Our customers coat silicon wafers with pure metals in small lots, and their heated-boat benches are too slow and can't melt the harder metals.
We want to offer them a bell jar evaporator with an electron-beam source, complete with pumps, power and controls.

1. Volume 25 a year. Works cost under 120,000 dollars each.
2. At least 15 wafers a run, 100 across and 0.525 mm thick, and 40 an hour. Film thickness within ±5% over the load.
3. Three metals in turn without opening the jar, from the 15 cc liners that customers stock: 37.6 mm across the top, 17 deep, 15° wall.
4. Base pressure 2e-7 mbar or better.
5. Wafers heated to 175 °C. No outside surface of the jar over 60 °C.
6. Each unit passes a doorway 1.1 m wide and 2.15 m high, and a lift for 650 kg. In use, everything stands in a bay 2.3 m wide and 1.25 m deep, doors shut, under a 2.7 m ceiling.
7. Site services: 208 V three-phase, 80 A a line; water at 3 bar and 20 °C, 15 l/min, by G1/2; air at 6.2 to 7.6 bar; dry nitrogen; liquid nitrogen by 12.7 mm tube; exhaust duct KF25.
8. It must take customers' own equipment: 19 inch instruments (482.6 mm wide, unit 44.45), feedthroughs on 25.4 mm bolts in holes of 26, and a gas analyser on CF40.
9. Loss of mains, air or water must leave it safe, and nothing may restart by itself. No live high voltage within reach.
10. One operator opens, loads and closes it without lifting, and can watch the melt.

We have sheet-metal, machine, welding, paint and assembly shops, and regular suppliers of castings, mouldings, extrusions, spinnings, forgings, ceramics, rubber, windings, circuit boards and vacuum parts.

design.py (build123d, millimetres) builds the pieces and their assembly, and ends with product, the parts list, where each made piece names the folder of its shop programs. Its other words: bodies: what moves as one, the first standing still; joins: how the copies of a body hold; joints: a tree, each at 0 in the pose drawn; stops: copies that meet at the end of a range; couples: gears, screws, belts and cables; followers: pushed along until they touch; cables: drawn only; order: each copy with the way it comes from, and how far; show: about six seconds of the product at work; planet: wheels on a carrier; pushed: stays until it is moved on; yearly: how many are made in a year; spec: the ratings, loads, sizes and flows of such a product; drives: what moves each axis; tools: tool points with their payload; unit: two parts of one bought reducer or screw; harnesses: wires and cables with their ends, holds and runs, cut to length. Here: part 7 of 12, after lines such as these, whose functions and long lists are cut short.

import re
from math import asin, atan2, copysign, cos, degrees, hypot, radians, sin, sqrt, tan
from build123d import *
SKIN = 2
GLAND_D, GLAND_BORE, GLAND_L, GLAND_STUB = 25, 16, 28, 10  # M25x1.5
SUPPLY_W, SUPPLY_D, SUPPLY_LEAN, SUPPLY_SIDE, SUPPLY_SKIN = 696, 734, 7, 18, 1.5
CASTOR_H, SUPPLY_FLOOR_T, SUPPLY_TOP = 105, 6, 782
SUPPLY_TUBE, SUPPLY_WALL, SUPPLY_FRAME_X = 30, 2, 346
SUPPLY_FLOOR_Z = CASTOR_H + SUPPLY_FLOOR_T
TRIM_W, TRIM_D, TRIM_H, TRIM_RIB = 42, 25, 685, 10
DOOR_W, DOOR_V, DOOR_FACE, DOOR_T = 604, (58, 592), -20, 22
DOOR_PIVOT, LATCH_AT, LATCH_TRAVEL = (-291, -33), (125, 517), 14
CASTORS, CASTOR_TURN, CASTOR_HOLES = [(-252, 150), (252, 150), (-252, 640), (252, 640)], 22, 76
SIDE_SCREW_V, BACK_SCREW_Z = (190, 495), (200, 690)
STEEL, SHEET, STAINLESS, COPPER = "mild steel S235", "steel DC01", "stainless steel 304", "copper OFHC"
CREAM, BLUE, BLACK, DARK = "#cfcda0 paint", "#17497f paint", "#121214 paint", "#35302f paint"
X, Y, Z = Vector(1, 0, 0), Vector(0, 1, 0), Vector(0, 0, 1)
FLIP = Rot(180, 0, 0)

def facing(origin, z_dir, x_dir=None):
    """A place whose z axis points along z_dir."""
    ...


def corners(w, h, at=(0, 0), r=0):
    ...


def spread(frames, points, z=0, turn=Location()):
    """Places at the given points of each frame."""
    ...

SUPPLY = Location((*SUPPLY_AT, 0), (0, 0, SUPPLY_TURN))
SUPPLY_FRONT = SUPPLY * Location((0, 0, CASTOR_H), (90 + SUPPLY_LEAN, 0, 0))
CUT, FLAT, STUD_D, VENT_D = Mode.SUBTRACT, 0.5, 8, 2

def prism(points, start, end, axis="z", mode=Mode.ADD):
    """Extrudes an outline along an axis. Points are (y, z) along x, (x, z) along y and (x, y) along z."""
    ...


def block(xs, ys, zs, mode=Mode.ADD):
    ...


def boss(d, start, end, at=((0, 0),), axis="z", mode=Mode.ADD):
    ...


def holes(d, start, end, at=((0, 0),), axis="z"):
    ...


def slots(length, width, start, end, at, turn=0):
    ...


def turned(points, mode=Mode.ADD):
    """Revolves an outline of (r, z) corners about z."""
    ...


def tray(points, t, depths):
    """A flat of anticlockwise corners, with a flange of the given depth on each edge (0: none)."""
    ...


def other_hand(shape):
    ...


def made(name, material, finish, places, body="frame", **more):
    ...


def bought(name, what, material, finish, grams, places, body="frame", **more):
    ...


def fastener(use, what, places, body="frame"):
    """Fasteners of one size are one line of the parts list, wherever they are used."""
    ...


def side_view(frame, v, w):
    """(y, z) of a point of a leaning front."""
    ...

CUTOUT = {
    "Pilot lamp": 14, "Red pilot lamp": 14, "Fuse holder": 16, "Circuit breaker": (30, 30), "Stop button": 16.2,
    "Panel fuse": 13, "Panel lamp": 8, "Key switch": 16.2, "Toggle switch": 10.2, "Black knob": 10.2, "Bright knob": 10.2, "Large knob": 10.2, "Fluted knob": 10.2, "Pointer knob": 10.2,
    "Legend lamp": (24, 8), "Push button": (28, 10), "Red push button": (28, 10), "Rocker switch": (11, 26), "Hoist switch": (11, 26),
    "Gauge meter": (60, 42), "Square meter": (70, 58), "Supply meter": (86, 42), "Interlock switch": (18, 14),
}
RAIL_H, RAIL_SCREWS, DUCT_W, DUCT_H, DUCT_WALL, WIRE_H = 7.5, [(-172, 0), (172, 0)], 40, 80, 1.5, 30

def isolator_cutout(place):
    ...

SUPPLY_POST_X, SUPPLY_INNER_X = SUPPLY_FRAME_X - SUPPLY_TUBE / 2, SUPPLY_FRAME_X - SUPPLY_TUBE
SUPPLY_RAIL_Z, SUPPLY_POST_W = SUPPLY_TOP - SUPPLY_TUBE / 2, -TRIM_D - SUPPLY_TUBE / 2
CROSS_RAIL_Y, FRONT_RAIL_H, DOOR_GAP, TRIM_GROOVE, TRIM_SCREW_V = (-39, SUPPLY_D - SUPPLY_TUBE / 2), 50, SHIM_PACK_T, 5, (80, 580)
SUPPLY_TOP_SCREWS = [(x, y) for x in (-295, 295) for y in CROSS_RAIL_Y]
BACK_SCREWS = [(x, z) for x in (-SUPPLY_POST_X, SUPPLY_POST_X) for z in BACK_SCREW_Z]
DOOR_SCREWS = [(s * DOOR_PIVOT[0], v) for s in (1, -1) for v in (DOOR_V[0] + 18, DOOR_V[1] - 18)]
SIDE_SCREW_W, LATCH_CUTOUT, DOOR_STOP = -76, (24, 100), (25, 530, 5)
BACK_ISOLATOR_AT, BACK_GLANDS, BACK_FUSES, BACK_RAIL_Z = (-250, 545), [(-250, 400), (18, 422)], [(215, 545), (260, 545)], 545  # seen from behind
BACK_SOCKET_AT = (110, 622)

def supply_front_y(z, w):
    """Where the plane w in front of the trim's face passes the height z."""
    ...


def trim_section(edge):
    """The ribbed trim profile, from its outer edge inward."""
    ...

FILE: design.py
def make_top_trim():
    half = SUPPLY_W / 2
    with BuildPart() as part:
        prism(trim_section(0), -half, half, "x")
        for s in (-1, 1):
            prism([(s * half, 0), (s * half, -TRIM_W), (s * (half - TRIM_W), -TRIM_W)], -TRIM_D, 0, mode=CUT)
    return part.part


def flat_plate(w, h, t, r=0):
    with BuildPart() as part:
        prism(corners(w, h, r=r), 0, t)
    return part.part


def make_trim_insert():
    with BuildPart() as part:
        for edge, mode in ((TRIM_RIB, Mode.ADD), (TRIM_W - TRIM_RIB, CUT)):
            block((edge - SUPPLY_W / 2, SUPPLY_W / 2 - edge), (0, TRIM_H - edge), (0, 2), mode)
    return part.part


def make_top_edge_strip():
    return flat_plate(SUPPLY_TUBE, CROSS_RAIL_Y[1] - CROSS_RAIL_Y[0] + SUPPLY_TUBE, 4)


def make_name_plate():
    return flat_plate(108, 32, 1.5, 2)


def make_warning_plate():
    return flat_plate(114, 58, 1, 6)


def make_supply_top():
    with BuildPart() as part:
        block((1 - SUPPLY_INNER_X, SUPPLY_INNER_X - 1), (CROSS_RAIL_Y[0] - SUPPLY_TUBE / 2, SUPPLY_D), (0, SKIN))
        holes(4.5, 0, SKIN, SUPPLY_TOP_SCREWS)
    return part.part


def make_supply_right_side():
    t, back = SUPPLY_SKIN, SUPPLY_D + SKIN - SUPPLY_SKIN
    low, high = SUPPLY_FLOOR_Z + 2 * t, SUPPLY_TOP - 2 - 2 * t
    front = [(supply_front_y(z, -TRIM_D - 6 - 2 * t), z) for z in (low, high - t)]
    with BuildPart() as part:
        corner = (front[1][0] + 2 * t, high)  # relief for the punch at the acute corner
        tray([front[0], (back, low), (back, high), corner, front[1]], t, (SUPPLY_SIDE, SUPPLY_SIDE + 26, SUPPLY_SIDE, 0, SUPPLY_SIDE))
        holes(5.5, -t, 0, [side_view(SUPPLY.inverse() * SUPPLY_FRONT, v, SIDE_SCREW_W) for v in SIDE_SCREW_V])
        holes(4.5, back, back + 2 * t, [(z, -SUPPLY_SIDE - SUPPLY_TUBE / 2) for z in BACK_SCREW_Z], "x")
    return part.part


def make_supply_left_side():
    return other_hand(make_supply_right_side())


def make_side_panel_lug():
    with BuildPart() as part:
        block((-15, 15), (-10, 10), (-9, -TRIM_D - SUPPLY_TUBE - SIDE_SCREW_W))
        holes(5, -15, 15, axis="x")
    return part.part


def make_supply_back():
    with BuildPart() as part:
        block((-SUPPLY_FRAME_X, SUPPLY_FRAME_X), (CASTOR_H, SUPPLY_TOP), (0, SKIN))
        holes(4.5, 0, SKIN, BACK_SCREWS)
        slots(140, 8, 0, SKIN, [(x, z + 20 * k) for x in (-170, 0, 170) for z in (240, 650) for k in range(5)])
        holes(GLAND_D + 0.5, 0, SKIN, [*BACK_GLANDS, BACK_SOCKET_AT])
        holes(CUTOUT["Fuse holder"], 0, SKIN, BACK_FUSES)
        holes(4, 0, SKIN, [(u, BACK_RAIL_Z) for u, _ in RAIL_SCREWS])
        isolator_cutout(Pos(*BACK_ISOLATOR_AT))
    return part.part


def make_supply_door():
    t = SKIN
    with BuildPart() as part:
        tray(corners(DOOR_W - 4 * t, DOOR_V[1] - DOOR_V[0] - 4 * t, (0, sum(DOOR_V) / 2)), t, [DOOR_T] * 4)
        holes(4.5, -t, 0, DOOR_SCREWS)
        prism(corners(*LATCH_CUTOUT, LATCH_AT), -t, 0, mode=CUT)
        holes(6.5, *DOOR_V, [(DOOR_PIVOT[0], DOOR_PIVOT[1] - DOOR_FACE)], "y")
    return part.part


def make_door_corner_block():  # takes a pivot pin on the hinge side
    with BuildPart() as part:
        block((-7, 7), (-14, 14), (-18 - SKIN, -SKIN))
        holes(5.98, -14, 14, [(0, DOOR_PIVOT[1] - DOOR_FACE)], "y")
        holes(4, DOOR_PIVOT[1] - DOOR_FACE, 0)
    return part.part


def make_door_stop():  # the door shuts on this bar, and not on its interlock switch
    return flat_plate(*DOOR_STOP)


LATCH_BACK = -TRIM_D - SUPPLY_TUBE - DOOR_FACE


def make_door_latch():
    w, h = LATCH_CUTOUT
    with BuildPart() as part:
        prism(corners(w + 10, h + 10, r=3), -SKIN - 2.5, -SKIN)
        prism(corners(w - 0.2, h - 0.2, r=2), LATCH_BACK - 6, 2.5)
        prism([(-w / 2 - 0.4, 0), (w / 2 + 0.4, 0), (w / 2 - 0.2, 2.5), (0.2 - w / 2, 2.5)], -h / 4, h / 4, "y")
        block((-6.1, 6.1), (-LATCH_TRAVEL - 12, 26), (LATCH_BACK - 3.1, 3), CUT)
        block((-6.1, 6.1), (0, h), (LATCH_BACK - 3.1, LATCH_BACK + 0.1), CUT)
        boss(14, 2, 5, [(0, -38)])  # cylinder lock
        block((-1, 1), (-42, -34), (3, 5), CUT)
    return part.part


def make_latch_slide():
    with BuildPart() as part:
        prism([(-12, LATCH_BACK - 3), (85, LATCH_BACK - 3), (85, LATCH_BACK), (26, LATCH_BACK), (26, 1), (14, -6), (-4, -6), (-4, 4), (-12, 4)], -6, 6, "x")
    return part.part


WHEEL_D, WHEEL_W, CASTOR_TRAIL = 76, 32, 26


def castor_fork():
    axle = (-CASTOR_TRAIL, WHEEL_D / 2 - CASTOR_H)
    with BuildPart() as part:
        prism([(-36, -16), (24, -16), (22, -34, 10), (axle[0] + 8, axle[1] - 12, 8), (axle[0] - 14, axle[1] - 10, 8)], -22, 22, "x")
        block((-WHEEL_W / 2 - 0.2, WHEEL_W / 2 + 0.2), (-80, 80), (-CASTOR_H, -21), CUT)
        boss(10, -26, 26, [axle], "x")
        with Locations(facing((0, *axle), X)):
            add(castor_wheel())
        block((22, 34), (axle[0] - 20, axle[0] + 20), (axle[1] + 12, axle[1] + 16))
    return part.part


def make_castor():
    with BuildPart() as part:
        prism(corners(CASTOR_HOLES + 18, CASTOR_HOLES + 18, r=6), -4, 0)
        boss(56, -16, -4)
        holes(6.6, -4, 0, corners(CASTOR_HOLES, CASTOR_HOLES))
        add(castor_fork(), rotation=(0, 0, CASTOR_TURN))
    return part.part


def castor_wheel():
    with BuildPart() as part:
        turned([(0, -WHEEL_W / 2), (WHEEL_D / 2, -WHEEL_W / 2, 5), (WHEEL_D / 2, WHEEL_W / 2, 5), (0, WHEEL_W / 2)])
    return part.part


FRONT_POST_V = (SUPPLY_FLOOR_T + SUPPLY_POST_W * sin(radians(SUPPLY_LEAN))) / cos(radians(SUPPLY_LEAN))
DOOR = SUPPLY_FRONT * Pos(0, 0, DOOR_FACE)
SUPPLY_BACK = SUPPLY * facing((0, SUPPLY_D, 0), Y, -X)
SIDE_X = SUPPLY_FRAME_X + SUPPLY_SIDE
CASTOR, SLIDE_LATCH = "swivel castor 76 x 32 with brake, 120 kg", "flush snap-in slide latch with spring and cylinder lock, whose key comes out only when locked"
made("Supply floor", STEEL, BLACK, SUPPLY * Pos(0, 0, CASTOR_H))
made("Supply front post", STEEL, BLACK, spread(SUPPLY_FRONT, [(s * SUPPLY_POST_X, FRONT_POST_V) for s in (-1, 1)], SUPPLY_POST_W))
made("Supply rear post", STEEL, BLACK, spread(SUPPLY, [(s * SUPPLY_POST_X, CROSS_RAIL_Y[1]) for s in (-1, 1)], SUPPLY_FLOOR_Z))
made("Supply side rail", STEEL, BLACK, spread(SUPPLY, [(s * SUPPLY_POST_X, 0) for s in (-1, 1)], SUPPLY_RAIL_Z))
made("Supply cross rail", STEEL, BLACK, spread(SUPPLY, [(0, y) for y in CROSS_RAIL_Y], SUPPLY_RAIL_Z))
made("Supply front rail", STEEL, BLACK, spread(SUPPLY_FRONT, [(0, v + s * (DOOR_GAP + FRONT_RAIL_H / 2)) for s, v in zip((-1, 1), DOOR_V)], SUPPLY_POST_W))
made("Side panel lug", STEEL, BLACK, spread(SUPPLY_FRONT, [(s * (SIDE_X - SUPPLY_SKIN - 15), v) for s in (-1, 1) for v in SIDE_SCREW_V], SIDE_SCREW_W))
made("Door stop", STEEL, BLACK, DOOR * Pos(SUPPLY_INNER_X - DOOR_STOP[0] / 2, sum(DOOR_V) / 2, -DOOR_T) * FLIP)
made("Right trim", "aluminium 6063-T6", "aluminium", SUPPLY_FRONT * Pos(SUPPLY_W / 2, 0))
made("Left trim", "aluminium 6063-T6", "aluminium", SUPPLY_FRONT * Pos(-SUPPLY_W / 2, 0))
made("Top trim", "aluminium 6063-T6", "aluminium", SUPPLY_FRONT * Pos(0, TRIM_H))
fastener("Trim screw", "ISO4762 M4x20", spread(SUPPLY_FRONT, [(s * SUPPLY_POST_X, v) for s in (-1, 1) for v in TRIM_SCREW_V], -TRIM_GROOVE - 5))
bought("Trim insert", "self-adhesive vinyl strip 22 x 2, notched at the corners", "PVC", "black plastic", 118, SUPPLY_FRONT * Pos(0, 0, -TRIM_GROOVE))
made("Top edge strip", "aluminium 6063-T6", "aluminium", spread(SUPPLY, [(s * SUPPLY_POST_X, sum(CROSS_RAIL_Y) / 2) for s in (-1, 1)], SUPPLY_TOP))
